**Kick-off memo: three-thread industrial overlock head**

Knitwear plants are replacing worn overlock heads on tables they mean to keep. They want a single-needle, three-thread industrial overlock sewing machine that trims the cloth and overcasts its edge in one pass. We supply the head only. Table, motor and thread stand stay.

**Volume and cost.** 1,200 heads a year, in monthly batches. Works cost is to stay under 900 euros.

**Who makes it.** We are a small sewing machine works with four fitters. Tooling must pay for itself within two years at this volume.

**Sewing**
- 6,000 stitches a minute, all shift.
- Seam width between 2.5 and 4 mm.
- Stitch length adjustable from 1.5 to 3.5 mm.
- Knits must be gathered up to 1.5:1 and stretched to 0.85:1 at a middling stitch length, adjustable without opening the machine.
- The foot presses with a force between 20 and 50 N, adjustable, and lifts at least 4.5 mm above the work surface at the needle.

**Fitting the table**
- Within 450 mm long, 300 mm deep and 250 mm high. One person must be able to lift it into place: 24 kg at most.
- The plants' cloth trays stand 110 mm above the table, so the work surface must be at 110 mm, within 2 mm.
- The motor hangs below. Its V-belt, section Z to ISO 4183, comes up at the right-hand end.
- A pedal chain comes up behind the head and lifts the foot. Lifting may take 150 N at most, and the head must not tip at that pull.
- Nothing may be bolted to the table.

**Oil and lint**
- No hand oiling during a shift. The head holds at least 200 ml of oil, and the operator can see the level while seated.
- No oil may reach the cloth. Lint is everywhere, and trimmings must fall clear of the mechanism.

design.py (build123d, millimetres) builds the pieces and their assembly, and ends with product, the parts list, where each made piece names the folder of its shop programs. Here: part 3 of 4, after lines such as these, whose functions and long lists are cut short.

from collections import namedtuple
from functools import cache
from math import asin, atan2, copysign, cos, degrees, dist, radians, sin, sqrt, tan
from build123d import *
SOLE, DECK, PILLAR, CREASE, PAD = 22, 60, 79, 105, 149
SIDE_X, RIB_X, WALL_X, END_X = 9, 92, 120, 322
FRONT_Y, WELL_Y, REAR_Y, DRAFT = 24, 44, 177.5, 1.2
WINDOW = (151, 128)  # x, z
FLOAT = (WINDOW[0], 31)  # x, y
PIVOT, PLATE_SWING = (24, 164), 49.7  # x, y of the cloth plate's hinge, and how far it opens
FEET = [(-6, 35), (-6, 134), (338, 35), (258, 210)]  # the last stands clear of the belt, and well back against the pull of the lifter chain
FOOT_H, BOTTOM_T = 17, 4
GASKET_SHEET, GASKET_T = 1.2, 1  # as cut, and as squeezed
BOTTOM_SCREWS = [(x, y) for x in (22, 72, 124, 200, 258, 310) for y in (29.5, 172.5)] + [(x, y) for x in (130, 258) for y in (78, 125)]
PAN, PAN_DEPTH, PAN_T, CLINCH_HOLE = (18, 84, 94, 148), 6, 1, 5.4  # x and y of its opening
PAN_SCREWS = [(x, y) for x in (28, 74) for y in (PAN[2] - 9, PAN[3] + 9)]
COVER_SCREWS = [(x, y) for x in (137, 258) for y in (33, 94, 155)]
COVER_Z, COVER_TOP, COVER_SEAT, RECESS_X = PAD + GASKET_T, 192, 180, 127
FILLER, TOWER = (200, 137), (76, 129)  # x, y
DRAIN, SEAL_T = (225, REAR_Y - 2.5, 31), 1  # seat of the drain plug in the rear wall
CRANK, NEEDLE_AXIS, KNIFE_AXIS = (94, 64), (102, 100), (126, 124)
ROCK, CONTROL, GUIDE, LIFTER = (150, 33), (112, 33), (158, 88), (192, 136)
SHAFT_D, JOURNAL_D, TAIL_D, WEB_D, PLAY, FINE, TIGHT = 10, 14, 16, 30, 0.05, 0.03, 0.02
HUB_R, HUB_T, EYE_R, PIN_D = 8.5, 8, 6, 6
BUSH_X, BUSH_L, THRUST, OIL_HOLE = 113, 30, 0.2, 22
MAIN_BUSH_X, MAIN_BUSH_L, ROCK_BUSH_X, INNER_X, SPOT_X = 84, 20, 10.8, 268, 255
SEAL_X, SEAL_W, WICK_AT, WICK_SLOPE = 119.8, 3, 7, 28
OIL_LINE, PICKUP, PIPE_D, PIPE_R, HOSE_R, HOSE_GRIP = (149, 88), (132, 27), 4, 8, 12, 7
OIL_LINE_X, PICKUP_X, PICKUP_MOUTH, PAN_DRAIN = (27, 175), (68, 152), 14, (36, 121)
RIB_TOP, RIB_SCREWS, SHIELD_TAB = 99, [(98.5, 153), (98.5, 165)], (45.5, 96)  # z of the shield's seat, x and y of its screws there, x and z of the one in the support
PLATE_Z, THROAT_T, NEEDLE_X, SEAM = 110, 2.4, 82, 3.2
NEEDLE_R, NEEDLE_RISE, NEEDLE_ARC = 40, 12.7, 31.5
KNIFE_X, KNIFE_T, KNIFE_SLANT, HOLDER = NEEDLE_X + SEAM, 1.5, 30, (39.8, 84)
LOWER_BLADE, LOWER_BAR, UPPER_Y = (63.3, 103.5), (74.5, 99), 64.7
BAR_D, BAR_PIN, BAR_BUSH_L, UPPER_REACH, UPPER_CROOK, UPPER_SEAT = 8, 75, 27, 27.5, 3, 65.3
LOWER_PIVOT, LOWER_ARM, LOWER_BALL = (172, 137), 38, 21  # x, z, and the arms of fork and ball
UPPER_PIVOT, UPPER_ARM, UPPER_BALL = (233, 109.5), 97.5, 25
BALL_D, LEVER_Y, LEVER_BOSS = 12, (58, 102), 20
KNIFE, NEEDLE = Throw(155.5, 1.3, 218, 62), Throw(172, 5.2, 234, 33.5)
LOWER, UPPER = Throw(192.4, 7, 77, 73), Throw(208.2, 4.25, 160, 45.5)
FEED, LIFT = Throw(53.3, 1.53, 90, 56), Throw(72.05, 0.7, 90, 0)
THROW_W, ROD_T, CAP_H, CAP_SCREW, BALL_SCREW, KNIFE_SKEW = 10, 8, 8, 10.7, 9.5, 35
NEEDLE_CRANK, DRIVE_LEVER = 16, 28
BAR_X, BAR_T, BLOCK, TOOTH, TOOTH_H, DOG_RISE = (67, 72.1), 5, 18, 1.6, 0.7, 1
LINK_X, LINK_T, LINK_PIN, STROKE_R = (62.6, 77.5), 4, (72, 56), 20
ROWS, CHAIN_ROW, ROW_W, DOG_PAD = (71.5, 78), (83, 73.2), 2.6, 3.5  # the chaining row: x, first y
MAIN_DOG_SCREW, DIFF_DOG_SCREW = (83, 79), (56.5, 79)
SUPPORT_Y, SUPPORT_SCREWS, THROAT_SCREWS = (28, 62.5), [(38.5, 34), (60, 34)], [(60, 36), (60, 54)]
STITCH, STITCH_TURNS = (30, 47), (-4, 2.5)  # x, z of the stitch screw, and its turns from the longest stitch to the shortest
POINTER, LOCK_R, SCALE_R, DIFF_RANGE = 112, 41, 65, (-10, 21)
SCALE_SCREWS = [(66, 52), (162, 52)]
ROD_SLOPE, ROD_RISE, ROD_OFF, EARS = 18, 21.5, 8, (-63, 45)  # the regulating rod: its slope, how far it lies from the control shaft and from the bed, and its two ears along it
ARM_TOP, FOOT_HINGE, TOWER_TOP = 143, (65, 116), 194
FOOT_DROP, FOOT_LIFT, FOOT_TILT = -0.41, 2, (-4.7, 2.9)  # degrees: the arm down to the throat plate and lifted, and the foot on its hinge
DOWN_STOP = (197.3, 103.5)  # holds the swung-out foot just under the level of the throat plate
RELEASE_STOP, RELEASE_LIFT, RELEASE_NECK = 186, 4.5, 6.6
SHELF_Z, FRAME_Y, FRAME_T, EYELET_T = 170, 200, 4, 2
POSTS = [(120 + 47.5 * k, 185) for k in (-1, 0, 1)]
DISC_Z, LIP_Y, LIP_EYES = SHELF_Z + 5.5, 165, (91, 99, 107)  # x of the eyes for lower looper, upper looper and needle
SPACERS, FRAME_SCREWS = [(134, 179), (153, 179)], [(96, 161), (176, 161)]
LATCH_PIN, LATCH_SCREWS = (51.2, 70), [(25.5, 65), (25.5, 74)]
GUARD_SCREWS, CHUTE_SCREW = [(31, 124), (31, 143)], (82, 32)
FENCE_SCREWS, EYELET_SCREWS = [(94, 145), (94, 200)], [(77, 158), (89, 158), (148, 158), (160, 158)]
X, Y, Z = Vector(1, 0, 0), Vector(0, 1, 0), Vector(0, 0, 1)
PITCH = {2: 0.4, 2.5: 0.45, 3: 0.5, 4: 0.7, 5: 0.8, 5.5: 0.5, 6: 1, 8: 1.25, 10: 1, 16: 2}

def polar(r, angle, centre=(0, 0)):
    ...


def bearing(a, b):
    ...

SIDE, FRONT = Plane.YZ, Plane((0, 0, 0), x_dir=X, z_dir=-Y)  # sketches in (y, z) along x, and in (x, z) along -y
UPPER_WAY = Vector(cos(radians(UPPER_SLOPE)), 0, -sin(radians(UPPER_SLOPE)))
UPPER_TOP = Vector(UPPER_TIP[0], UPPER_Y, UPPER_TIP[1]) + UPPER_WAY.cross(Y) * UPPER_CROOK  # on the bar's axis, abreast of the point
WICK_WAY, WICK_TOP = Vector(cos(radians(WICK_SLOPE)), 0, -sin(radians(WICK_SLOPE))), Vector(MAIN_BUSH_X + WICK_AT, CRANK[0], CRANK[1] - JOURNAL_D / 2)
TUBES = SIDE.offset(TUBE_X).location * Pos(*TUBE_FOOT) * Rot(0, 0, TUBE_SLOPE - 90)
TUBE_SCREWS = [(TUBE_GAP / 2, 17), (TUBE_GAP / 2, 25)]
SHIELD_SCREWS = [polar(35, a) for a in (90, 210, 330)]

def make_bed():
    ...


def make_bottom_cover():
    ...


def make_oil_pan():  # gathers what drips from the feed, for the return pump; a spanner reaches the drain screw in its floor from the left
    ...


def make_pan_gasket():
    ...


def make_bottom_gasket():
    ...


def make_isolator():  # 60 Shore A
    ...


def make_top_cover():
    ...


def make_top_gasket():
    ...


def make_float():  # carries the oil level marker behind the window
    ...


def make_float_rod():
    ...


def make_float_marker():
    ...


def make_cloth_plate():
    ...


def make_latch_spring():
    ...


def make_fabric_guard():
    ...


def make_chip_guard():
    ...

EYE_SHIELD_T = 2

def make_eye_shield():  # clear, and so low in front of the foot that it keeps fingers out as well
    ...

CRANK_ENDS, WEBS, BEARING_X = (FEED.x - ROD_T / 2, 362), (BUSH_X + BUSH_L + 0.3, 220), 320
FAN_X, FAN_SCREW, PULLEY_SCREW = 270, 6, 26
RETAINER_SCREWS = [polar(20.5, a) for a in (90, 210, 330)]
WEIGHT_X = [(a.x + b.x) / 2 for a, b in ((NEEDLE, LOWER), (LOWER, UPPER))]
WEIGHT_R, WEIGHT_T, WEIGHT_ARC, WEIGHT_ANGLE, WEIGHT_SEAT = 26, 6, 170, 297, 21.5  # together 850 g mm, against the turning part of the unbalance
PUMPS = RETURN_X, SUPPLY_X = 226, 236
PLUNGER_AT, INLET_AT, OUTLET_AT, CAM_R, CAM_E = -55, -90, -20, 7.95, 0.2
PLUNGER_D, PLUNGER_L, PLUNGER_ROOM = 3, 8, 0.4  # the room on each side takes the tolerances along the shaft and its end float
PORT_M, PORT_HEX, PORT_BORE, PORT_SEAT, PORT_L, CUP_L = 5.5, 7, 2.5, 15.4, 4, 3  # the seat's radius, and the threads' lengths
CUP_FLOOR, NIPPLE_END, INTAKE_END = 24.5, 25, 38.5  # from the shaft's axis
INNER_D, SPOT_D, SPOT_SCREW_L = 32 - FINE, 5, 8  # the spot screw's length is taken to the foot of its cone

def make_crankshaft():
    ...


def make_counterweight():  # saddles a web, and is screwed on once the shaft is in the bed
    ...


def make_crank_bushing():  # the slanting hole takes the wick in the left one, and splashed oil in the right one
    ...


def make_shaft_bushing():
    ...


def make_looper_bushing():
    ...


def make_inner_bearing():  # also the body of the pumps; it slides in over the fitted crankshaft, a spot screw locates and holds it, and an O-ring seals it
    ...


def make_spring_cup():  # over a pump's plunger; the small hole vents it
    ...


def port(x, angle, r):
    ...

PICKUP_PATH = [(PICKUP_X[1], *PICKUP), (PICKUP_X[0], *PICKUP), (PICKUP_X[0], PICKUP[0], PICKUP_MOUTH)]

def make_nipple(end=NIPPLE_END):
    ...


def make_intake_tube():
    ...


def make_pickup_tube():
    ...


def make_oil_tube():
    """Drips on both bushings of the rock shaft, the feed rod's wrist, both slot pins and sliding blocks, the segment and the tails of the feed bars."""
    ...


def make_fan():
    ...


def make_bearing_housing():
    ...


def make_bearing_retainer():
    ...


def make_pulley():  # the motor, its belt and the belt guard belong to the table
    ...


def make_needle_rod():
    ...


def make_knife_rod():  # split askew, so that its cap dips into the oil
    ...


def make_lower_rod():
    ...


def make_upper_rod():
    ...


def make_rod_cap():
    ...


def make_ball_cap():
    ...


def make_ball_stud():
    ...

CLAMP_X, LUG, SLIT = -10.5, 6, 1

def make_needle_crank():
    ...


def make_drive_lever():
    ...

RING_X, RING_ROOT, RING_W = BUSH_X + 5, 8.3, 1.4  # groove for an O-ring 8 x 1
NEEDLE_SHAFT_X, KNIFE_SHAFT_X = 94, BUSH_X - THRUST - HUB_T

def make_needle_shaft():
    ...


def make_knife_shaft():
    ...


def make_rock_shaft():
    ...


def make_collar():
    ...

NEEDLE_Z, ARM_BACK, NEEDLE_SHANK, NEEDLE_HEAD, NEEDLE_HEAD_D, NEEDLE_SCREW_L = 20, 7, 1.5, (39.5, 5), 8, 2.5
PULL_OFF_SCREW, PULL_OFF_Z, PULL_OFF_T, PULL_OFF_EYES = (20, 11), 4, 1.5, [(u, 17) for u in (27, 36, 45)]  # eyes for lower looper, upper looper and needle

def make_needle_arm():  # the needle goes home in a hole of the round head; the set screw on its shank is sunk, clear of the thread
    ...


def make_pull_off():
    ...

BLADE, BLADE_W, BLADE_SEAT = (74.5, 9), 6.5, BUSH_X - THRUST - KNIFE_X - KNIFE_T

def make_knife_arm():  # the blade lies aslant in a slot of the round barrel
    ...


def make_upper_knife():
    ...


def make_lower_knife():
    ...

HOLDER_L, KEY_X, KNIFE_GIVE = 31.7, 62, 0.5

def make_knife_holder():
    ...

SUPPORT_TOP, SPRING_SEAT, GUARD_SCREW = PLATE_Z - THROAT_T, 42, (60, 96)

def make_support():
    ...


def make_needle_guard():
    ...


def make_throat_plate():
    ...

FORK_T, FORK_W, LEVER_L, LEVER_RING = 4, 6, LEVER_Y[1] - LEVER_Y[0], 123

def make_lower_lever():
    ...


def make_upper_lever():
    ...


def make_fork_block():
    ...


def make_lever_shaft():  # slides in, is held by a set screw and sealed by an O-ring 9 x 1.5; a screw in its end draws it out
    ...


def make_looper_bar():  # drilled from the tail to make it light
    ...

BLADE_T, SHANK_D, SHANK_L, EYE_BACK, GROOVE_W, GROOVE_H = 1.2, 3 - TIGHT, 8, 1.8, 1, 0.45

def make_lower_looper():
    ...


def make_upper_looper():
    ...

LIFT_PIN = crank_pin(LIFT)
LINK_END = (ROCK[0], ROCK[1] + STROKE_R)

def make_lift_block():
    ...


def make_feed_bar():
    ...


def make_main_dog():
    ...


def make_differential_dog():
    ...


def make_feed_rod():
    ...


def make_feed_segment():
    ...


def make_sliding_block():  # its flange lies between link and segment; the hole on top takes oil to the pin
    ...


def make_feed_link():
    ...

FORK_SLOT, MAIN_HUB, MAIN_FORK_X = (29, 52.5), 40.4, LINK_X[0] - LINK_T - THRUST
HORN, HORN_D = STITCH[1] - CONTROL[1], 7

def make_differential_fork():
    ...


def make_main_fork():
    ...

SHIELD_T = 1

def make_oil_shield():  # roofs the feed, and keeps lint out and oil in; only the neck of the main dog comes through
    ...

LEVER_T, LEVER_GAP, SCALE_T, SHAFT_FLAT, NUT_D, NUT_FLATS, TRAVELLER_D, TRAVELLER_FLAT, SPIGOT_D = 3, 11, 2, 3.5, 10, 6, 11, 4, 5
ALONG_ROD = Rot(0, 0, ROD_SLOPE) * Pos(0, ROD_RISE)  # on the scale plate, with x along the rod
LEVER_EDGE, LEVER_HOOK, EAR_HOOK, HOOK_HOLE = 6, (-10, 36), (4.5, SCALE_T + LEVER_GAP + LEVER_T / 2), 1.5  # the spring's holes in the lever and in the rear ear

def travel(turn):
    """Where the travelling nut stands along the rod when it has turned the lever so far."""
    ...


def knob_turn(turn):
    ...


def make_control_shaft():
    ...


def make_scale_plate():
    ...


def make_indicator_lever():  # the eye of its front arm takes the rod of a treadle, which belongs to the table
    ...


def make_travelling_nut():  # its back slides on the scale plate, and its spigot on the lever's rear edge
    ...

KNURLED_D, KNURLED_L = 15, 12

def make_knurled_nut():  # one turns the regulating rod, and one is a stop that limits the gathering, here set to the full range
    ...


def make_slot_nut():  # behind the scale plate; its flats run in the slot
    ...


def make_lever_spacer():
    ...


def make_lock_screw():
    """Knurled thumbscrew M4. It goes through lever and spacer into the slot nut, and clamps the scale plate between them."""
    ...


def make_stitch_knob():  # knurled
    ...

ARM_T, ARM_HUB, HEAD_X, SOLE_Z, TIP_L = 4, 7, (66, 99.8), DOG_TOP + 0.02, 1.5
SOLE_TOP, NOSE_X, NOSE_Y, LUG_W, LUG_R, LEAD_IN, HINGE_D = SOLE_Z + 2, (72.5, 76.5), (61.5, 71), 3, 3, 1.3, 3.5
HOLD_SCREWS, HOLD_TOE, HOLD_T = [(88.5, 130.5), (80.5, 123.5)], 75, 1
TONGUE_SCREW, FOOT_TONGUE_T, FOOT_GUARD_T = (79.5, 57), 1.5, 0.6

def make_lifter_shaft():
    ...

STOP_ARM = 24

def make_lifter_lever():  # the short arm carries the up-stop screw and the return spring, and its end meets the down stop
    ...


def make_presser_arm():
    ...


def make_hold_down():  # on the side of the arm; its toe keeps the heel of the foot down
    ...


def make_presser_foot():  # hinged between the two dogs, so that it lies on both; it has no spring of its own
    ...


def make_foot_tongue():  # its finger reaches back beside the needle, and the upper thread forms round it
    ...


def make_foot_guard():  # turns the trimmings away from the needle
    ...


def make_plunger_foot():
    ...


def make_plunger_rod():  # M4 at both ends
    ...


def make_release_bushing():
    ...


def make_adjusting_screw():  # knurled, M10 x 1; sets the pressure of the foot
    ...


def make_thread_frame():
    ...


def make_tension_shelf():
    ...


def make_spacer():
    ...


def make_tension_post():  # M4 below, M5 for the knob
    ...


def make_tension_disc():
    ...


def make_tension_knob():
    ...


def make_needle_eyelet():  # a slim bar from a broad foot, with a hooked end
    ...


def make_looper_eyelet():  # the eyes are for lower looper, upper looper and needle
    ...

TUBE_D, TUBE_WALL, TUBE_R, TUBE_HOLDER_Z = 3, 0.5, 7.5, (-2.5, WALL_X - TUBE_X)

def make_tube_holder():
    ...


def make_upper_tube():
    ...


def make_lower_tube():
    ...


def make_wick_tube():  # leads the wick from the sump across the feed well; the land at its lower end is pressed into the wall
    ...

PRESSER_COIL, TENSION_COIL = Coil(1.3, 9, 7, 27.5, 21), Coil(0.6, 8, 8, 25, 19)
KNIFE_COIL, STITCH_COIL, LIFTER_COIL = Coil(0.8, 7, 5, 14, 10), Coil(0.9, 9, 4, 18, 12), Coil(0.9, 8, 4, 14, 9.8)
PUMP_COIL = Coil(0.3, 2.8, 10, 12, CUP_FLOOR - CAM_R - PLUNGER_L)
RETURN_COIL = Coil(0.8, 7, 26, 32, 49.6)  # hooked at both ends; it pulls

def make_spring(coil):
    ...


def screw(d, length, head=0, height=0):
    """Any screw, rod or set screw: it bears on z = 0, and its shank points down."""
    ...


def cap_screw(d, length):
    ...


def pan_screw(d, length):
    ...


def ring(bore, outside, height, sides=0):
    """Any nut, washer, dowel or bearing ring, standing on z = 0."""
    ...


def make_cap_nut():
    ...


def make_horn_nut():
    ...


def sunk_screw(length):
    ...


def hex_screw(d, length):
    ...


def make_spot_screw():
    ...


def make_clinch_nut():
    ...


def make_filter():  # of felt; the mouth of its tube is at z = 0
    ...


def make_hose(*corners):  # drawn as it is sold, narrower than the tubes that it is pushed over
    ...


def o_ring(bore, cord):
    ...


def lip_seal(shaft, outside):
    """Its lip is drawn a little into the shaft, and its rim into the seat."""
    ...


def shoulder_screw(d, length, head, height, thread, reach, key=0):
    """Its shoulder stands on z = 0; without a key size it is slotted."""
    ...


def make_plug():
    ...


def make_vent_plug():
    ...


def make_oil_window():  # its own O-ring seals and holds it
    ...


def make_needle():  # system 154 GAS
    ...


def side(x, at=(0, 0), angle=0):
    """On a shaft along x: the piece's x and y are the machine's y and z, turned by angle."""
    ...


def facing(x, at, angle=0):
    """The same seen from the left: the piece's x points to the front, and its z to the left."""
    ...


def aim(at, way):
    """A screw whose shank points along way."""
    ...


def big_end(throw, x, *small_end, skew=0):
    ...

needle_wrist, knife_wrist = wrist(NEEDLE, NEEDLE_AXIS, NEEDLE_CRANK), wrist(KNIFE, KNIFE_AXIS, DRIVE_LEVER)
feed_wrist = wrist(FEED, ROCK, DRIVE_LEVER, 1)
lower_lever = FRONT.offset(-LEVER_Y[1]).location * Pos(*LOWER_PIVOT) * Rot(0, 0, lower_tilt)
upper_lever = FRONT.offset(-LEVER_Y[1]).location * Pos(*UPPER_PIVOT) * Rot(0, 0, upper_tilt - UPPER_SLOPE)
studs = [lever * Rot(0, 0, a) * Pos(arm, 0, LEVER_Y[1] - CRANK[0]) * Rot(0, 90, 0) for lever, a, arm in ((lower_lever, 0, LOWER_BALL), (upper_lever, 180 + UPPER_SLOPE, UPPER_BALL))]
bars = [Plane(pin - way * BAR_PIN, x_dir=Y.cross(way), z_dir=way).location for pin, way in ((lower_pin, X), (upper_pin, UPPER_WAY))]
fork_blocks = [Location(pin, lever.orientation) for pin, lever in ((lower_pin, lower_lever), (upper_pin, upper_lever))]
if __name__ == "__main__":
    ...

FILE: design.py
    bar_seats = [side(SEAL_X, LOWER_BAR), aim(UPPER_TOP + UPPER_WAY * UPPER_SEAT, -UPPER_WAY)]
    lever_shafts = [aim((x, LEVER_Y[0] - 10, z), -Y) for x, z in (LOWER_PIVOT, UPPER_PIVOT)]
    rods = [big_end(KNIFE, KNIFE.x, *knife_wrist, skew=KNIFE_SKEW), big_end(NEEDLE, NEEDLE.x, *needle_wrist), big_end(LOWER, *studs[0].position), big_end(UPPER, *studs[1].position)]
    ball_caps = [rods[2] * Pos(LOWER.rod, 0), rods[3] * Pos(UPPER.rod, 0)]
    inside, outside = BUSH_X + BUSH_L + THRUST, BUSH_X - THRUST
    needle_arm = facing(NEEDLE_X + NEEDLE_Z, NEEDLE_AXIS, degrees(asin((PLATE_Z + NEEDLE_RISE - NEEDLE_AXIS[1]) / NEEDLE_R)) + NEEDLE_ARC)
    needle_crank = side(NEEDLE.x - ROD_T / 2 - HUB_T - 0.3, NEEDLE_AXIS, bearing(NEEDLE_AXIS, needle_wrist))
    knife_arm, knife_lever = facing(outside, KNIFE_AXIS), side(inside, KNIFE_AXIS, bearing(KNIFE_AXIS, knife_wrist) + 90)
    feed_lever = side(CRANK_ENDS[0] - HUB_T - 0.3, ROCK, bearing(ROCK, feed_wrist) + 90)
    segment = side(LIFT.x - HUB_T / 2, ROCK, 180)
    sliders = [side(LINK_X[0] + LINK_T + THRUST, LINK_END), facing(LINK_X[1] - THRUST, LINK_END)]
    main_fork, diff_fork = side(MAIN_FORK_X, CONTROL), side(LINK_X[1] + LINK_T + THRUST, CONTROL)
    lifter_lever = side(161.2, LIFTER)
    scale_plate, indicator = facing(SIDE_X, CONTROL), facing(SIDE_X - SCALE_T - LEVER_GAP, CONTROL, POINTER - 90)
    lock, traveller = indicator * Pos(0, LOCK_R), scale_plate * ALONG_ROD * Pos(travel(0), 0, SCALE_T + 0.1) * Rot(0, 0, 180)
    diff_rod = scale_plate * ALONG_ROD * Pos(0, 0, ROD_OFF) * Rot(0, 90, 0) * Rot(0, 0, 30)
    diff_way, diff_turns = Plane(diff_rod).z_dir, [knob_turn(turn) for turn in DIFF_RANGE[::-1]]
    diff_knob, stop_nut = diff_rod * Pos(0, 0, EARS[1] + SCALE_T / 2), diff_rod * Pos(0, 0, travel(DIFF_RANGE[1]) + 9.7)
    rear_ear = diff_rod * Pos(0, 0, EARS[0] - SCALE_T / 2) * Rot(180, 0, 0)
    rear_stop = diff_rod * Pos(0, 0, travel(DIFF_RANGE[0]) - TRAVELLER_FLAT) * Rot(180, 0, 0)
    lever_hook, ear_hook = (indicator * Pos(*LEVER_HOOK, LEVER_T / 2)).position, (scale_plate * ALONG_ROD * Pos(EARS[0] + SCALE_T / 2, *EAR_HOOK)).position
    return_spring = aim(lever_hook, lever_hook - ear_hook)
    collars = [side(outside - HUB_T, NEEDLE_AXIS, 90), side(inside, NEEDLE_AXIS, 45), facing(SIDE_X - SCALE_T - THRUST, CONTROL, -90)]
    blade = knife_arm * Pos(*BLADE, BLADE_SEAT + KNIFE_T)
    plunger_way, outlet_way = (Vector(0, *polar(1, angle)) for angle in (PLUNGER_AT, OUTLET_AT))
    plungers = [aim(port(x, PLUNGER_AT, CAM_R), -plunger_way) for x in PUMPS]
    nipples = [aim(port(RETURN_X, INLET_AT, PORT_SEAT), Z), aim(port(SUPPLY_X, OUTLET_AT, PORT_SEAT), -outlet_way)]
    supply_hose = [port(SUPPLY_X, OUTLET_AT, r) for r in (NIPPLE_END - HOSE_GRIP, (OIL_LINE[0] - CRANK[0]) / outlet_way.Y)] + [(x, *OIL_LINE) for x in (SUPPLY_X, OIL_LINE_X[1] - HOSE_GRIP)]
    return_hose = [port(RETURN_X, INLET_AT, r) for r in (NIPPLE_END - HOSE_GRIP, CRANK[1] - PICKUP[1])] + [(x, *PICKUP) for x in (RETURN_X, PICKUP_X[1] - HOSE_GRIP)]
    pan_floor = Pos(*PAN_DRAIN, FOOT_H - GASKET_T - PAN_DEPTH)
    fan, pulley, shield = side(FAN_X, CRANK), side(BEARING_X + 10, CRANK), side(END_X, CRANK)
    weights = [side(x, CRANK, WEIGHT_ANGLE) for x in WEIGHT_X]
    regulator = aim((STITCH[0], -2, STITCH[1]), Y)
    stop_tip, lifter_spring = 178 + STOP_ARM * tan(radians(FOOT_LIFT)), Vector(165.2, LIFTER[0] - 4, LIFTER[1] - STOP_ARM)
    plug_seats, squeeze = [Pos(*FILLER, COVER_TOP - 2), aim(DRAIN, -Y)], (GASKET_SHEET - GASKET_T) / 2
    clamps = [needle_crank, needle_arm, knife_lever, knife_arm, feed_lever, segment, diff_fork, lifter_lever]

    # Fasteners by name; each points the way it is driven in
    fixed = {
        "Bottom screw": [aim((*at, FOOT_H), Z) for at in BOTTOM_SCREWS],
        "Pan screw": [aim((*at, FOOT_H - GASKET_T - PAN_T), Z) for at in PAN_SCREWS],
        "Cover screw": [Pos(*at, COVER_SEAT) for at in COVER_SCREWS],
        "Support screw": [aim((*at, SOLE + 11), Z) for at in SUPPORT_SCREWS],
        "Shelf screw": [Pos(*at, SHELF_Z) for at in SPACERS],
        "Housing screw": [shield * Pos(*at, 8) for at in SHIELD_SCREWS],
        "Retainer screw": [shield * Pos(*at, 10) for at in RETAINER_SCREWS],

        "Weight screw": [weight * aim((WEIGHT_SEAT, 0, 0), -X) for weight in weights],
        "Cap screw": [*[rod * aim((10 - CAP_H, s * CAP_SCREW, 0), X) for rod in rods for s in (-1, 1)], *[cap * aim((CAP_H - 10, s * BALL_SCREW, 0), -X) for cap in ball_caps for s in (-1, 1)]],
        "Clamp screw": [lever * aim((CLAMP_X, LUG, HUB_T / 2), -Y) for lever in clamps],
        "Plate screw": [
            *[aim((SIDE_X - SCALE_T, *at), X) for at in SCALE_SCREWS],
            *[aim((WALL_X - 1 - EYE_SHIELD_T, *at), X) for at in GUARD_SCREWS],
            aim((CHUTE_SCREW[0], FRONT_Y - 1, CHUTE_SCREW[1]), Y),
            aim((BAR_X[0] - DOG_PAD, *MAIN_DOG_SCREW), X),
            aim((BAR_X[1] + BAR_T + DOG_PAD, *DIFF_DOG_SCREW), -X),
            indicator * Pos(0, 0, LEVER_T + 1),
        ],
        "Small screw": [
            *[Pos(*at, PLATE_Z + 1) for at in FENCE_SCREWS],
            *[aim((6.6, *at), -X) for at in LATCH_SCREWS],
            aim((GUARD_SCREW[0], SUPPORT_Y[1] + 1, GUARD_SCREW[1]), -Y),
            needle_arm * Pos(*PULL_OFF_SCREW, PULL_OFF_Z + PULL_OFF_T),
            *[Pos(*at, RIB_TOP + SHIELD_T) for at in RIB_SCREWS],
            aim((SHIELD_TAB[0], SUPPORT_Y[1] + SHIELD_T, SHIELD_TAB[1]), -Y),
        ],
        "Fine screw": [*[aim((TOWER[0] - ARM_T / 2 - HOLD_T, *at), X) for at in HOLD_SCREWS], Pos(*TONGUE_SCREW, SOLE_TOP + FOOT_TONGUE_T + FOOT_GUARD_T)],
        "Blade screw": [blade * Pos(0, 0, 0.5)],
        "Needle screw": [needle_arm * aim((NEEDLE_R + NEEDLE_SHANK / 2 + NEEDLE_SCREW_L, NEEDLE_HEAD[1], NEEDLE_Z), -X)],
        "Drain screw": [pan_floor * aim((0, 0, -0.8), Z)],
        "Eyelet screw": [aim((RECESS_X - EYELET_T, *at), X) for at in EYELET_SCREWS],
        "Frame screw": [aim((x, FRAME_Y + FRAME_T, z), -Y) for x, z in FRAME_SCREWS],
        "Throat screw": [Pos(*at, PLATE_Z) for at in THROAT_SCREWS],
        "Holder screw": [TUBES * aim((*at, TUBE_HOLDER_Z[0]), Z) for at in TUBE_SCREWS],
        "Knife screw": [aim((KNIFE_X, *HOLDER), -X)],
        "Foot screw": [aim((NOSE_X[0], *FOOT_HINGE), X)],
        "End screw": [pulley * Pos(0, 0, 35)],
        "Hub screw": [fan * aim((0, -(TAIL_D - PLAY) / 2 - 7, FAN_SCREW), Y), pulley * aim((0, -13, PULLEY_SCREW), Y)],
        "Spot screw": [aim((SPOT_X, CRANK[0], CRANK[1] - INNER_D / 2 - SPOT_SCREW_L), Z)],
        "Collar screw": [*[c * aim((0, (SHAFT_D - play) / 2 + 4, HUB_T / 2), -Y) for c, play in zip(collars, (FINE, FINE, PLAY))], *[Pos(x, LEVER_Y[0] - 5, z + (SHAFT_D - FINE) / 2 + 4) for x, z in (LOWER_PIVOT, UPPER_PIVOT)]],
        "Grub screw": [bar * aim((0, -SHANK_D / 2 - 3, 3), Y) for bar in bars],
        "Tower screw": [aim((TOWER[0] - RELEASE_NECK - 5.2, TOWER[1], RELEASE_STOP), X)],
        "Stop screw": [aim((165.2, stop_tip + 20, LIFTER[1] - STOP_ARM), -Y)],
        "Shoulder screw": [Pos(*PIVOT, PILLAR), aim((RIB_X, *GUIDE), X)],
        "Vent plug": [plug_seats[0] * Pos(0, 0, SEAL_T)],
        "Oil plug": [plug_seats[1] * Pos(0, 0, SEAL_T)],
    }
    assembly = Compound(children=[
        Pos() * make_bed(),  # Bed-1
        Pos(0, 0, FOOT_H) * make_bottom_cover(),  # Bottom cover-1
        Pos(0, 0, FOOT_H + BOTTOM_T - squeeze) * make_bottom_gasket(),  # Bottom gasket-1
        *[Pos(*at) * make_isolator() for at in FEET],  # Isolator
        Pos(0, 0, FOOT_H - GASKET_T) * make_oil_pan(),  # Oil pan-1
        Pos(0, 0, FOOT_H - GASKET_T - squeeze) * make_pan_gasket(),  # Pan gasket-1
        pan_floor * Pos(0, 0, PAN_T) * make_clinch_nut(),  # Drain nut-1
        pan_floor * Pos(0, 0, -0.8) * ring(4.3, 9, 0.8),  # Drain washer-1
        Pos() * make_top_cover(),  # Top cover-1
        Pos(0, 0, PAD - squeeze) * make_top_gasket(),  # Top gasket-1
        aim((WINDOW[0], 9, WINDOW[1]), Y) * make_oil_window(),  # Oil window-1
        Pos(*FLOAT, SOLE - GASKET_T) * make_float(),  # Float-1
        Pos(*FLOAT, SOLE) * make_float_rod(),  # Float rod-1
        Pos(*FLOAT, 118) * make_float_marker(),  # Float marker-1
        Pos() * make_cloth_plate(),  # Cloth plate-1
        Pos() * make_latch_spring(),  # Latch spring-1
        Pos() * make_fabric_guard(),  # Fabric guard-1
        Pos() * make_chip_guard(),  # Chip guard-1
        Pos() * make_eye_shield(),  # Eye shield-1
        side(0, CRANK) * make_crankshaft(),  # Crankshaft-1
        *[weight * make_counterweight() for weight in weights],  # Counterweight
        side(CRANK_ENDS[0], polar(FEED.e, FEED.angle, CRANK)) * ring(0, 4.2, 5),  # Cork plug-1
        side(MAIN_BUSH_X, CRANK, 180) * make_crank_bushing(),  # Crank bushing-1
        facing(BUSH_X + BUSH_L, CRANK) * make_crank_bushing(),  # Crank bushing-2
        side(SEAL_X, CRANK) * lip_seal(JOURNAL_D, 20),  # Crank seal-1
        aim(WICK_TOP + WICK_WAY * 12, -WICK_WAY) * make_wick_tube(),  # Wick tube-1
        aim(WICK_TOP + WICK_WAY * 2.5, -WICK_WAY) * ring(0, 4.1, 70),  # Wick-1
        *[side(x, at) * make_shaft_bushing() for x, at in ((BUSH_X, NEEDLE_AXIS), (BUSH_X, KNIFE_AXIS), (ROCK_BUSH_X, ROCK), (88, ROCK), (100, LIFTER), (131, LIFTER))],  # Shaft bushing
        *[seat * Pos(0, 0, SEAL_W + THRUST) * make_looper_bushing() for seat in bar_seats],  # Looper bushing
        *[seat * lip_seal(BAR_D, 12) for seat in bar_seats],  # Bar seal
        facing(INNER_X, CRANK) * make_inner_bearing(),  # Inner bearing-1
        facing(INNER_X, CRANK) * lip_seal(TAIL_D, 22),  # Tail seal-1
        facing(INNER_X - 6, CRANK) * o_ring(29, 1.5),  # Bearing O-ring-1
        *[at * ring(0, PLUNGER_D, PLUNGER_L) for at in plungers],  # Pump plunger
        *[at * Pos(0, 0, PLUNGER_L) * make_spring(PUMP_COIL) for at in plungers],  # Pump spring
        *[at * Pos(0, 0, PORT_SEAT - CAM_R) * make_spring_cup() for at in plungers],  # Spring cup
        *[at * make_nipple() for at in nipples],  # Nipple
        aim(port(SUPPLY_X, INLET_AT, PORT_SEAT), Z) * make_intake_tube(),  # Intake tube-1
        Pos() * make_pickup_tube(),  # Pickup tube-1
        *[aim(at, Z) * make_filter() for at in (port(SUPPLY_X, INLET_AT, INTAKE_END), PICKUP_PATH[-1])],  # Oil filter
        side(OIL_LINE_X[0], OIL_LINE) * make_oil_tube(),  # Oil tube-1
        side(OIL_LINE_X[0], OIL_LINE) * ring(0, 3.2, 4),  # Tube plug-1
        Pos() * make_hose(*supply_hose),  # Supply hose-1
        Pos() * make_hose(*return_hose),  # Return hose-1
        fan * make_fan(),  # Fan-1

        shield * make_bearing_housing(),  # Bearing housing-1
        side(BEARING_X, CRANK) * ring(12, 18.4, 10),  # Bearing inner ring-1
        side(BEARING_X, CRANK) * ring(19, 32, 10),  # Bearing outer ring-1
        shield * Pos(0, 0, 8) * make_bearing_retainer(),  # Bearing retainer-1
        pulley * make_pulley(),  # Pulley-1
        pulley * Pos(0, 0, 33) * ring(5.3, 15, 2),  # End washer-1
        rods[0] * make_knife_rod(),  # Knife rod-1
        rods[1] * make_needle_rod(),  # Needle rod-1
        rods[2] * make_lower_rod(),  # Lower looper rod-1
        rods[3] * make_upper_rod(),  # Upper looper rod-1
        *[rod * make_rod_cap() for rod in rods],  # Rod cap
        *[cap * make_ball_cap() for cap in ball_caps],  # Ball cap
        *[stud * make_ball_stud() for stud in studs],  # Ball stud
        side(NEEDLE_SHAFT_X, NEEDLE_AXIS) * make_needle_shaft(),  # Needle shaft-1
        needle_crank * make_needle_crank(),  # Needle crank-1
        needle_arm * make_needle_arm(),  # Needle arm-1
        needle_arm * Pos(0, 0, NEEDLE_Z) * make_needle(),  # Needle-1
        needle_arm * Pos(0, 0, PULL_OFF_Z) * make_pull_off(),  # Pull-off-1
        *[collar * make_collar() for collar in collars],  # Collar
        side(KNIFE_SHAFT_X, KNIFE_AXIS) * make_knife_shaft(),  # Knife shaft-1
        *[side(RING_X, at) * o_ring(8, 1) for at in (NEEDLE_AXIS, KNIFE_AXIS)],  # Shaft O-ring
        *[lever * make_drive_lever() for lever in (knife_lever, feed_lever)],  # Drive lever
        *[at * ring(0, PIN_D, 16) for at in (needle_crank * Pos(NEEDLE_CRANK, 0), knife_lever * Pos(0, -DRIVE_LEVER), feed_lever * Pos(0, -DRIVE_LEVER), aim((LATCH_PIN[0], SUPPORT_Y[0] + 9, LATCH_PIN[1]), Y), side(153, DOWN_STOP))],  # Pin
        knife_arm * make_knife_arm(),  # Knife arm-1
        blade * Rot(0, 180, 0) * make_upper_knife(),  # Upper knife-1
        blade * ring(3.2, 7, 0.5),  # Blade washer-1
        facing(KNIFE_X, HOLDER) * make_lower_knife(),  # Lower knife-1
        side(KNIFE_X - KNIFE_T, HOLDER, -KNIFE_SLANT) * make_knife_holder(),  # Knife holder-1
        side(SPRING_SEAT, HOLDER) * make_spring(KNIFE_COIL),  # Knife spring-1
        aim((KEY_X, HOLDER[0] + 3.5, HOLDER[1]), Y) * ring(0, 3, 14),  # Key pin-1
        Pos() * make_support(),  # Support-1
        FRONT.offset(-SUPPORT_Y[1] - 1).location * Pos(*GUARD_SCREW) * make_needle_guard(),  # Needle guard-1
        Pos(0, 0, SUPPORT_TOP) * make_throat_plate(),  # Throat plate-1
        lower_lever * make_lower_lever(),  # Lower looper lever-1
        upper_lever * make_upper_lever(),  # Upper looper lever-1
        *[at * make_lever_shaft() for at in lever_shafts],  # Lever shaft
        *[at * Pos(0, 0, LEVER_RING) * o_ring(9, 1.5) for at in lever_shafts],  # Lever O-ring
        *[at * make_fork_block() for at in fork_blocks],  # Fork block
        *[bar * make_looper_bar() for bar in bars],  # Looper bar
        *[bar * aim((0, -4, BAR_PIN), -Y) * ring(0, 3, 8) for bar in bars],  # Bar pin
        Pos(bars[0].position) * make_lower_looper(),  # Lower looper-1

        Plane(bars[1].position, x_dir=UPPER_WAY, z_dir=-Y).location * make_upper_looper(),  # Upper looper-1
        side(LIFT.x - BAR_T, LIFT_PIN) * make_lift_block(),  # Lift block-1
        *[side(x) * make_feed_bar() for x in BAR_X],  # Feed bar
        facing(RIB_X - 0.05, GUIDE) * ring(8.03, 10, 24.9),  # Guide bushing-1
        Pos() * make_main_dog(),  # Main dog-1
        Pos() * make_differential_dog(),  # Differential dog-1
        big_end(FEED, CRANK_ENDS[0], *feed_wrist) * make_feed_rod(),  # Feed rod-1
        side(10, ROCK) * make_rock_shaft(),  # Rock shaft-1
        segment * make_feed_segment(),  # Feed segment-1
        *[slider * make_sliding_block() for slider in sliders],  # Sliding block
        *[side(x) * make_feed_link() for x in LINK_X],  # Feed link
        *[side(x, LINK_PIN) * ring(0, 5, 8) for x in (LINK_X[0], LINK_X[1] - 4)],  # Link pin
        *[side(x - 4, LINK_END) * ring(0, 5, 12) for x in LINK_X],  # Slot pin
        main_fork * make_main_fork(),  # Main fork-1
        diff_fork * make_differential_fork(),  # Differential fork-1
        Pos() * make_oil_shield(),  # Oil shield-1
        indicator * Pos(0, 0, LEVER_T - 0.1) * Rot(0, 180, 0) * make_control_shaft(),  # Control shaft-1
        scale_plate * make_scale_plate(),  # Scale plate-1
        indicator * make_indicator_lever(),  # Indicator lever-1
        indicator * Pos(0, 0, LEVER_T) * ring(4.3, 12, 1),  # Lever washer-1
        lock * Pos(0, 0, LEVER_T) * make_lock_screw(),  # Lock screw-1
        lock * Pos(0, 0, -LEVER_GAP) * make_lever_spacer(),  # Lever spacer-1
        lock * Pos(0, 0, -LEVER_GAP - SCALE_T) * make_slot_nut(),  # Slot nut-1
        diff_knob * Pos(0, 0, KNURLED_L + 3) * screw(6, 135),  # Regulating rod-1
        traveller * make_travelling_nut(),  # Travelling nut-1
        *[at * make_knurled_nut() for at in (diff_knob, stop_nut)],  # Knurled nut
        rear_ear * ring(6.4, 12, 1.6),  # Rod washer-1
        regulator * screw(6, 125),  # Stitch screw-1
        regulator * Pos(0, 0, -11) * make_stitch_knob(),  # Stitch knob-1
        *[at * ring(6, 10, 3, 6) for at in (regulator * Pos(0, 0, -14), diff_knob * Pos(0, 0, KNURLED_L), stop_nut * Pos(0, 0, KNURLED_L))],  # Knob nut
        aim((STITCH[0], FRONT_Y, STITCH[1]), Y) * make_spring(STITCH_COIL),  # Stitch spring-1
        *[aim((STITCH[0], y, STITCH[1]), Y * -s) * make_horn_nut() for y, s in (*[(CONTROL[0] + s * (HORN_D / 2 + 0.08), s) for s in (-1, 1)], (WELL_Y - STITCH_TURNS[0] * PITCH[6], 1))],  # Horn nut
        *[at * make_horn_nut() for at in (rear_ear * Pos(0, 0, 1.6), rear_stop)],  # Rod nut
        return_spring * make_spring(RETURN_COIL),  # Return spring-1
        side(HEAD_X[0], LIFTER) * make_lifter_shaft(),  # Lifter shaft-1
        lifter_lever * make_lifter_lever(),  # Lifter lever-1
        aim(lifter_spring, Y) * make_spring(LIFTER_COIL),  # Lifter spring-1
        aim((165.2, LIFTER[0] + 2, LIFTER[1] - STOP_ARM), -Y) * ring(4, 7, 2, 6),  # Thin nut-1
        Pos() * make_presser_arm(),  # Presser arm-1
        Pos(TOWER[0], LIFTER[0], LIFTER[1] - 10) * ring(0, 5, 20),  # Arm pin-1
        Pos() * make_presser_foot(),  # Presser foot-1
        Pos(0, 0, SOLE_TOP) * make_foot_tongue(),  # Foot tongue-1
        Pos(0, 0, SOLE_TOP + FOOT_TONGUE_T) * make_foot_guard(),  # Foot guard-1
        side(TOWER[0] - ARM_T / 2 - HOLD_T) * make_hold_down(),  # Hold-down-1
        Pos(*TOWER, ARM_TOP) * make_plunger_foot(),  # Plunger foot-1
        Pos(*TOWER, ARM_TOP + 15) * make_plunger_rod(),  # Plunger rod-1
        Pos(*TOWER, ARM_TOP + 15) * make_spring(PRESSER_COIL),  # Presser spring-1
        Pos(*TOWER, TOWER_TOP) * make_release_bushing(),  # Release bushing-1
        Pos(*TOWER, TOWER_TOP + 9) * ring(10, 16, 5, 6),  # Lock nut-1
        Pos(*TOWER, 211) * make_adjusting_screw(),  # Adjusting screw-1
        Pos(*TOWER, 216.6) * ring(4, 7, 2, 6),  # Thin nut-2
        Pos(*TOWER, 218.6) * make_cap_nut(),  # Cap nut-1
        FRONT.offset(-FRAME_Y - FRAME_T).location * make_thread_frame(),  # Thread frame-1
        Pos() * make_tension_shelf(),  # Tension shelf-1
        *[Pos(*at, PAD) * make_spacer() for at in SPACERS],  # Spacer
        *[Pos(*at, SHELF_Z) * make_tension_post() for at in POSTS],  # Tension post
        *[aim((*at, SHELF_Z - 2), Z) * ring(4, 7, 3.2, 6) for at in POSTS],  # Post nut
        *[aim((x, FRAME_Y - 2, z), Y) * ring(4, 7, 3.2, 6) for x, z in FRAME_SCREWS],  # Frame nut
        *[Pos(*at, DISC_Z) * Rot(turn, 0, 0) * make_tension_disc() for at in POSTS for turn in (180, 0)],  # Tension disc
        *[Pos(*at, SHELF_Z + 6) * make_spring(TENSION_COIL) for at in POSTS],  # Tension spring
        *[Pos(*at, SHELF_Z + 20) * make_tension_knob() for at in POSTS],  # Tension knob
        Pos(0, 0, EYELET_SCREWS[0][1]) * make_needle_eyelet(),  # Needle eyelet-1
        Pos(0, 0, EYELET_SCREWS[2][1]) * make_looper_eyelet(),  # Looper eyelet-1
        TUBES * make_tube_holder(),  # Tube holder-1
        TUBES * Rot(-90, 0, 0) * make_upper_tube(),  # Upper tube-1
        TUBES * make_lower_tube(),  # Lower tube-1
        *[at * cap_screw(4, 12) for at in fixed["Bottom screw"]],  # Bottom screw
        *[at * pan_screw(4, 6) for at in fixed["Pan screw"]],  # Pan screw
        *[at * cap_screw(4, 40) for at in fixed["Cover screw"]],  # Cover screw
        *[at * cap_screw(5, 35) for at in fixed["Support screw"]],  # Support screw
        *[at * pan_screw(5, 30) for at in fixed["Shelf screw"]],  # Shelf screw
        *[at * cap_screw(4, 16) for at in fixed["Housing screw"]],  # Housing screw
        *[at * cap_screw(3, 8) for at in fixed["Retainer screw"]],  # Retainer screw
        *[at * cap_screw(3, 12) for at in fixed["Weight screw"]],  # Weight screw
        *[at * shoulder_screw(3.99, 10, 7, 3, 3, 7, key=2) for at in fixed["Cap screw"]],  # Cap screw
        *[at * cap_screw(4, 12) for at in fixed["Clamp screw"]],  # Clamp screw
        *[at * pan_screw(4, 8) for at in fixed["Plate screw"]],  # Plate screw
        *[at * pan_screw(3, 5) for at in fixed["Small screw"]],  # Small screw
        *[at * pan_screw(3, 6) for at in fixed["Eyelet screw"]],  # Eyelet screw
        *[at * pan_screw(4, 10) for at in fixed["Frame screw"]],  # Frame screw
        *[at * sunk_screw(8) for at in fixed["Throat screw"]],  # Throat screw
        *[at * sunk_screw(12) for at in fixed["Holder screw"]],  # Holder screw
        *[at * hex_screw(4, 8) for at in fixed["Knife screw"]],  # Knife screw
        *[at * hex_screw(3, 8) for at in fixed["Blade screw"]],  # Blade screw
        *[at * screw(2.5, NEEDLE_SCREW_L) for at in fixed["Needle screw"]],  # Needle screw
        *[at * pan_screw(2, 4) for at in fixed["Fine screw"]],  # Fine screw
        *[at * hex_screw(4, 5) for at in fixed["Drain screw"]],  # Drain screw
        *[at * shoulder_screw(HINGE_D - FINE, LUG_W, 5.5, 1.5, 2.5, 3.5) for at in fixed["Foot screw"]],  # Foot screw
        *[at * cap_screw(5, 12) for at in fixed["End screw"]],  # End screw
        *[at * screw(5, 8) for at in fixed["Hub screw"]],  # Hub screw
        *[at * make_spot_screw() for at in fixed["Spot screw"]],  # Spot screw
        *[at * screw(4, 4) for at in fixed["Collar screw"]],  # Collar screw
        *[at * screw(3, 3) for at in fixed["Grub screw"]],  # Grub screw
        *[at * screw(3, 5) for at in fixed["Tower screw"]],  # Tower screw
        *[at * screw(4, 20) for at in fixed["Stop screw"]],  # Stop screw
        *[at * shoulder_screw(7.97, 25, 13, 5.5, 6, 11, key=4) for at in fixed["Shoulder screw"]],  # Shoulder screw
        *[seat * ring(10.2, 13.9, SEAL_T) for seat in plug_seats],  # Sealing ring
        *[at * make_vent_plug() for at in fixed["Vent plug"]],  # Vent plug
        *[at * make_plug() for at in fixed["Oil plug"]],  # Oil plug
    ])

    def copies(name, *numbers):
        return [f"{name}-{n}" for n in numbers]

    def one(*names):
        return [f"{name}-1" for name in names]

    def put(names, *moves):
        """A step of assembly; its moves lead from the place outward."""
        return {"put": [names] if isinstance(names, str) else names, "path": [list(move) for move in moves]}

    def drive(name, *numbers, travel=45, then=()):
        return [put(f"{name}-{n}", Plane(fixed[name][n - 1]).z_dir * travel, *then) for n in numbers or range(1, len(fixed[name]) + 1)]

    def group(name, steps, *moves):
        return [{"group": name, "steps": steps}, put("@" + name, *moves)]

    def hinge(name, on, at, axis=X, **more):
        return {"name": name, "type": "hinge", "on": on, "moves": name, "at": list(at), "axis": list(axis), **more}

    def slide(name, on, at, axis, **more):
        return hinge(name, on, at, axis, type="slide", **more)

    def thread(name, on, at, axis, pitch, turns, **more):
        return hinge(name, on, at, axis, type="screw", pitch=pitch, range=[360 * t for t in turns], **more)

    def slot(first, second, at, along, axis=X):
        return {"between": [first, second], "type": "slot", "at": list(at), "axis": list(axis), "along": list(along)}

    def made(material, finish, *names):
        return {name: {"folder": name.lower().replace(" ", "_").replace("-", "_"), "material": material, "finish": finish} for name in names}

    def threads(male, d, start, end):
        return {"threads": [{"male": male, "d": d, "pitch": PITCH.get(d), "from": [0, 0, start], "to": [0, 0, end]}]}

    UP, DOWN, BLACK = Z * 150, Z * -150, "blackened steel"
    pieces = {
        **made("cast iron", "#b4b5b3 paint", "Bed"),
        **made("aluminium A356", "#b4b5b3 paint", "Cloth plate"),
        **made("aluminium A356", "#f0f0ec paint", "Top cover"),
        **made("aluminium A356", "aluminium", "Fan"),

        **made("aluminium 6061-T6", "aluminium", "Bearing housing", "Pulley", "Float rod"),
        **made("stainless steel 304", "stainless steel", "Upper tube", "Lower tube"),
        **made("brass C260", "brass", "Wick tube", "Pickup tube", "Oil tube"),
        **made("brass C360", "brass", "Nipple", "Intake tube"),
        **made("mild steel S235", BLACK, "Bottom cover", "Bearing retainer", "Indicator lever", "Thread frame", "Tube holder", "Counterweight"),
        **made("steel DC01", BLACK, "Fabric guard", "Tension shelf", "Scale plate", "Looper eyelet", "Oil pan", "Oil shield"),
        **made("steel DC01", "#b4b5b3 paint", "Chip guard"),
        **made("PC", "clear", "Eye shield"),
        **made("steel DC01", "nickel", "Pull-off", "Needle guard", "Tension disc", "Needle eyelet", "Hold-down", "Foot tongue", "Foot guard"),
        **made("rubber NBR", "black rubber", "Isolator", "Bottom gasket", "Top gasket", "Pan gasket"),
        **made("cork", "cork", "Float"),
        **made("aluminium 6061-T6", "red paint", "Float marker"),
        **made("acetal (POM)", "#d8d8d4 plastic", "Tension knob"),
        **made("spring steel", "steel", "Latch spring", "Knife spring", "Stitch spring", "Presser spring", "Tension spring", "Lifter spring", "Pump spring", "Return spring"),
        **made("phosphor bronze", "bronze", "Crank bushing", "Shaft bushing", "Looper bushing", "Inner bearing", "Lift block", "Sliding block", "Fork block"),
        **made("phosphor bronze", "bronze", "Knife rod", "Needle rod", "Lower looper rod", "Upper looper rod", "Feed rod", "Rod cap", "Ball cap", "Main fork", "Differential fork"),
        # Alloy steel castings and bar come quenched and tempered to 32 HRC
        **made("alloy steel 42CrMo4", "steel", "Crankshaft", "Ball stud", "Lever shaft", "Looper bar", "Needle shaft", "Knife shaft", "Rock shaft", "Control shaft", "Feed bar", "Feed link"),
        **made("alloy steel 42CrMo4", BLACK, "Needle crank", "Needle arm", "Drive lever", "Knife arm", "Feed segment", "Lower looper lever", "Upper looper lever"),
        **made("alloy steel 42CrMo4", BLACK, "Lifter shaft", "Lifter lever", "Presser arm", "Plunger foot", "Knife holder", "Main dog", "Differential dog"),
        **made("alloy steel 42CrMo4", "chrome", "Lower looper", "Upper looper", "Presser foot"),
        **made("tool steel O1", "steel", "Upper knife", "Lower knife"),
        **made("tool steel O1", BLACK, "Throat plate"),
        **made("free-cutting steel 11SMnPb30", BLACK, "Support", "Collar", "Spacer", "Lock screw", "Tension post", "Plunger rod", "Travelling nut", "Knurled nut", "Slot nut", "Lever spacer"),
        **made("free-cutting steel 11SMnPb30", "steel", "Spring cup"),
        **made("free-cutting steel 11SMnPb30", "nickel", "Stitch knob", "Release bushing", "Adjusting screw"),
        # Socket screws are of class 12.9 and the stitch screw of 8.8; every screw in a moving piece, and the tower screw, is set with thread locker
        **{name: {"bought": size, "finish": BLACK} for name, size in {
            "Bottom screw": "ISO4762 M4x12", "Pan screw": "ISO7045 M4x6", "Cover screw": "ISO4762 M4x40", "Support screw": "ISO4762 M5x35", "Shelf screw": "ISO7045 M5x30",
            "Housing screw": "ISO4762 M4x16", "Retainer screw": "ISO4762 M3x8", "Weight screw": "ISO4762 M3x12", "Knife screw": "ISO4017 M4x8", "Clamp screw": "ISO4762 M4x12",
            "Plate screw": "ISO7045 M4x8", "Small screw": "ISO7045 M3x5", "Throat screw": "ISO10642 M3x8", "Holder screw": "ISO10642 M3x12",
            "End screw": "ISO4762 M5x12", "Hub screw": "ISO4026 M5x8", "Collar screw": "ISO4026 M4x4", "Grub screw": "ISO4026 M3x3",
            "Tower screw": "ISO4026 M3x5", "Stop screw": "ISO4026 M4x20", "Eyelet screw": "ISO7045 M3x6", "Frame screw": "ISO7045 M4x10",
            "Drain screw": "ISO4017 M4x5", "Rod nut": "ISO7040 M6", "Horn nut": "ISO7040 M6", "Post nut": "ISO4032 M4", "Frame nut": "ISO4032 M4"}.items()},
        **{name: {"bought": size} for name, size in {
            "Arm pin": "ISO2338 5x20", "Stitch screw": "ROD M6x125", "Knob nut": "ISO4035 M6", "Thin nut": "ISO4035 M4", "Lock nut": "ISO4035 M10x1", "Cap nut": "DIN1587 M4",
            "Regulating rod": "ROD M6x135", "Blade screw": "ISO4017 M3x8", "Blade washer": "ISO7089 M3", "Needle screw": "ISO4026 M2.5x2.5", "Fine screw": "ISO7045 M2x4", "Drain nut": "CLINCH M4", "Drain washer": "NYLON M4", "Rod washer": "NYLON M6",
            "Bearing inner ring": "BEARING 6201", "Bearing outer ring": "BEARING 6201"}.items()},
        **{name: {"bought": f"hardened dowel pin ISO 8734 {size}", "material": "steel"} for name, size in {"Pin": "6x16", "Bar pin": "3x8", "Key pin": "3x14", "Link pin": "5x8", "Slot pin": "5x12", "Pump plunger": "3x8"}.items()},
        "End washer": {"bought": "thick washer DIN 7349 M5", "material": "steel", "finish": BLACK},
        "Lever washer": {"bought": "wide washer ISO 7093 M4", "material": "steel", "finish": BLACK},
        "Shoulder screw": {"bought": "shoulder screw ISO 7379 8x25", "material": "steel", "finish": BLACK, **threads(True, 6, 0, -11)},
        "Cap screw": {"bought": "ground shoulder screw 4 h7 x 10, M3", "material": "steel", "finish": BLACK, **threads(True, 3, 0, -7)},
        "Foot screw": {"bought": "slotted shoulder screw DIN 923 M2.5x3", "material": "steel", "finish": BLACK, **threads(True, 2.5, 0, -3.5)},
        "Spot screw": {"bought": "cone-point set screw ISO 4027 M5x10", "material": "steel", "finish": BLACK, **threads(True, SPOT_D, 0, -SPOT_SCREW_L)},
        "Vent plug": {"bought": "vent plug M10x1 with sintered filter", "material": "steel", "finish": "zinc steel", **threads(True, 10, 0, -8)},
        **{name: {"bought": f"ORING {size}", "material": "rubber NBR"} for name, size in {"Shaft O-ring": "8x1", "Lever O-ring": "9x1.5", "Bearing O-ring": "29x1.5"}.items()},
        **{name: {"bought": size, "material": "rubber NBR", "finish": "black rubber"} for name, size in {"Bar seal": "rod seal 8x12x3", "Crank seal": "shaft seal 14x20x3", "Tail seal": "shaft seal 16x22x3"}.items()},
        "Wick": {"bought": "felt oil wick 4 x 70", "material": "felt", "finish": "white felt"},
        **{name: {"bought": f"cork plug {size}", "material": "cork", "finish": "cork"} for name, size in {"Cork plug": "4 x 5", "Tube plug": "3 x 4"}.items()},
        **{name: {"bought": "oil hose 3.5 x 6", "material": "rubber NBR", "finish": "black rubber"} for name in ("Supply hose", "Return hose")},
        "Oil filter": {"bought": "felt filter cap 4 x 8 x 6", "material": "felt", "finish": "white felt"},
        "Oil plug": {"bought": "screw plug DIN 908 M10x1", "material": "steel", "finish": "zinc steel", **threads(True, 10, 0, -8)},
        "Sealing ring": {"bought": "sealing ring DIN 7603 A 10x14x1", "material": "copper", "finish": "copper"},
        "Guide bushing": {"bought": "plain bush 8x10x25", "material": "sintered bronze", "finish": "bronze"},
        "Oil window": {"bought": "press-in oil sight glass 20", "material": "PC", "finish": "clear"},
        "Needle": {"bought": "curved needle, system 154 GAS, size 75", "material": "steel", "finish": "chrome"},
    }
    pieces["Latch spring"]["flexible"] = True
    for name, reach in (("Spring cup", CUP_L), ("Nipple", PORT_L), ("Intake tube", PORT_L)):
        pieces[name] |= threads(True, PORT_M, -1, -reach)
    pieces["Inner bearing"]["threads"] = [{"male": False, "d": d, "pitch": PITCH[d], "from": list(at), "to": list(along * depth + at)} for kind, d, depth, at, along in make_inner_bearing().bores if kind == "tap"]
    pieces["Lifter lever"]["threads"] = [{"male": False, "d": 4, "pitch": PITCH[4], "from": [2, -STOP_ARM, HUB_T / 2], "to": [-4, -STOP_ARM, HUB_T / 2]}]

    # What a mechanic sets with a key (knife heights, needle height, looper reach and gap) is listed as locked, and the seam has one width
    bodies = {
        "frame": one("Bed"),
        "crank": one("Crankshaft", "Fan", "Pulley", "End washer", "End screw", "Bearing inner ring", "Cork plug") + copies("Hub screw", 1, 2) + copies("Counterweight", 1, 2) + copies("Weight screw", 1, 2),
        "knife rod": one("Knife rod", "Rod cap") + copies("Cap screw", 1, 2),
        "needle rod": ["Needle rod-1", "Rod cap-2", *copies("Cap screw", 3, 4)],
        "lower rod": ["Lower looper rod-1", "Rod cap-3", "Ball cap-1", *copies("Cap screw", 5, 6, 9, 10)],
        "upper rod": ["Upper looper rod-1", "Rod cap-4", "Ball cap-2", *copies("Cap screw", 7, 8, 11, 12)],
        "needle": one("Needle shaft", "Needle crank", "Needle arm", "Needle", "Pull-off", "Pin", "Shaft O-ring") + copies("Collar", 1, 2) + copies("Collar screw", 1, 2) + copies("Clamp screw", 1, 2) + ["Needle screw-1", "Small screw-6"],

        "knife": one("Knife shaft", "Drive lever", "Knife arm", "Upper knife") + copies("Clamp screw", 3, 4) + ["Pin-2", "Blade screw-1", "Blade washer-1", "Shaft O-ring-2"],
        "lower knife": one("Knife holder", "Lower knife", "Knife screw", "Key pin"),
        "lower lever": one("Lower looper lever", "Ball stud"),
        "upper lever": ["Upper looper lever-1", "Ball stud-2"],
        "lower block": one("Fork block"),
        "upper block": ["Fork block-2"],
        "lower looper": one("Lower looper", "Looper bar", "Bar pin", "Grub screw"),
        "upper looper": ["Upper looper-1", "Looper bar-2", "Bar pin-2", "Grub screw-2"],
        "lift block": one("Lift block"),
        "main feed": one("Feed bar", "Main dog") + ["Plate screw-6"],
        "front feed": ["Feed bar-2", "Differential dog-1", "Plate screw-7"],
        "feed rod": one("Feed rod"),
        "rocker": one("Rock shaft", "Feed segment") + ["Drive lever-2", "Pin-3", *copies("Clamp screw", 5, 6)],
        "main link": one("Feed link", "Link pin", "Slot pin"),
        "front link": ["Feed link-2", "Link pin-2", "Slot pin-2"],
        "main block": one("Sliding block"),
        "front block": ["Sliding block-2"],
        "main fork": one("Main fork"),
        "stitch length": one("Stitch screw", "Stitch knob", "Knob nut") + copies("Horn nut", 1, 2, 3),
        "differential": one("Control shaft", "Differential fork", "Indicator lever", "Lever washer", "Lever spacer", "Slot nut") + ["Clamp screw-7", "Plate screw-8", "Collar-3", "Collar screw-3"],
        "regulating rod": one("Regulating rod") + copies("Rod nut", 1, 2) + copies("Knurled nut", 1, 2) + copies("Knob nut", 2, 3),
        "traveller": one("Travelling nut"),
        "lock": one("Lock screw"),
        "lifter": one("Lifter shaft", "Lifter lever", "Stop screw", "Thin nut", "Arm pin") + ["Clamp screw-8"],
        "presser": one("Presser arm", "Foot screw", "Hold-down") + copies("Fine screw", 1, 2),
        "foot": one("Presser foot", "Foot tongue", "Foot guard") + ["Fine screw-3"],
        "plunger": one("Plunger foot", "Plunger rod", "Cap nut") + ["Thin nut-2"],
        "release": one("Release bushing"),
        "pressure": one("Adjusting screw"),
        "pressure lock": one("Lock nut"),
        "cloth plate": one("Cloth plate", "Latch spring", "Fabric guard") + copies("Small screw", 1, 2, 3, 4),
        "float": one("Float", "Float rod", "Float marker"),
        **{f"tension {n}": [f"Tension knob-{n}"] for n in (1, 2, 3)},
        **{f"pump {n}": [f"Pump plunger-{n}"] for n in (1, 2)},
    }
    pressed = {
        "Bed-1": copies("Crank bushing", 1, 2) + copies("Shaft bushing", *range(1, 7)) + copies("Looper bushing", 1, 2) + copies("Bar seal", 1, 2) + one("Crank seal", "Oil window", "Wick tube") + ["Pin-5"],
        "Inner bearing-1": ["Tail seal-1"], "Oil pan-1": ["Drain nut-1"], "Oil tube-1": ["Tube plug-1"],
        "Oil filter-1": ["Intake tube-1"], "Oil filter-2": ["Pickup tube-1"], "Return hose-1": one("Nipple", "Pickup tube"), "Supply hose-1": ["Nipple-2", "Oil tube-1"],
        "Crankshaft-1": ["Cork plug-1"], "Wick tube-1": ["Wick-1"], "Knife holder-1": ["Key pin-1"],
        "Needle crank-1": ["Pin-1"], "Drive lever-1": ["Pin-2"], "Drive lever-2": ["Pin-3"], "Support-1": ["Pin-4"], "Lifter shaft-1": ["Arm pin-1"],
        "Lower looper lever-1": ["Ball stud-1"], "Upper looper lever-1": ["Ball stud-2"], "Looper bar-1": ["Bar pin-1"], "Looper bar-2": ["Bar pin-2"],
        "Feed link-1": ["Link pin-1", "Slot pin-1"], "Feed link-2": ["Link pin-2", "Slot pin-2"],
    }
    gripped = {
        "Needle shaft-1": one("Needle crank", "Needle arm"), "Knife shaft-1": one("Drive lever", "Knife arm"), "Rock shaft-1": ["Drive lever-2", "Feed segment-1"],
        "Control shaft-1": one("Differential fork"), "Lifter shaft-1": one("Lifter lever"),
    }
    snapped = {"Bottom cover-1": copies("Isolator", 1, 2, 3, 4)}
    glued = {"Float rod-1": one("Float", "Float marker"), "Bed-1": one("Oil tube", "Pickup tube"), "Tube holder-1": one("Upper tube", "Lower tube")}
    rod_way, release_turn = [Plane(rod).x_dir for rod in rods], 360 * RELEASE_LIFT / PITCH[16]
    product = {
        "name": "Industrial overlock sewing machine",
        "yearly": 1200,
        "pieces": pieces,
        "bodies": bodies,
        "joins": [[inner, outer, how] for how, pairs in (("press", pressed), ("clamp", gripped), ("snap", snapped), ("glue", glued)) for outer, inners in pairs.items() for inner in inners],
        "joints": [
            hinge("crank", "frame", (0, *CRANK), -X),
            hinge("knife rod", "crank", rods[0].position),
            hinge("needle rod", "crank", rods[1].position),
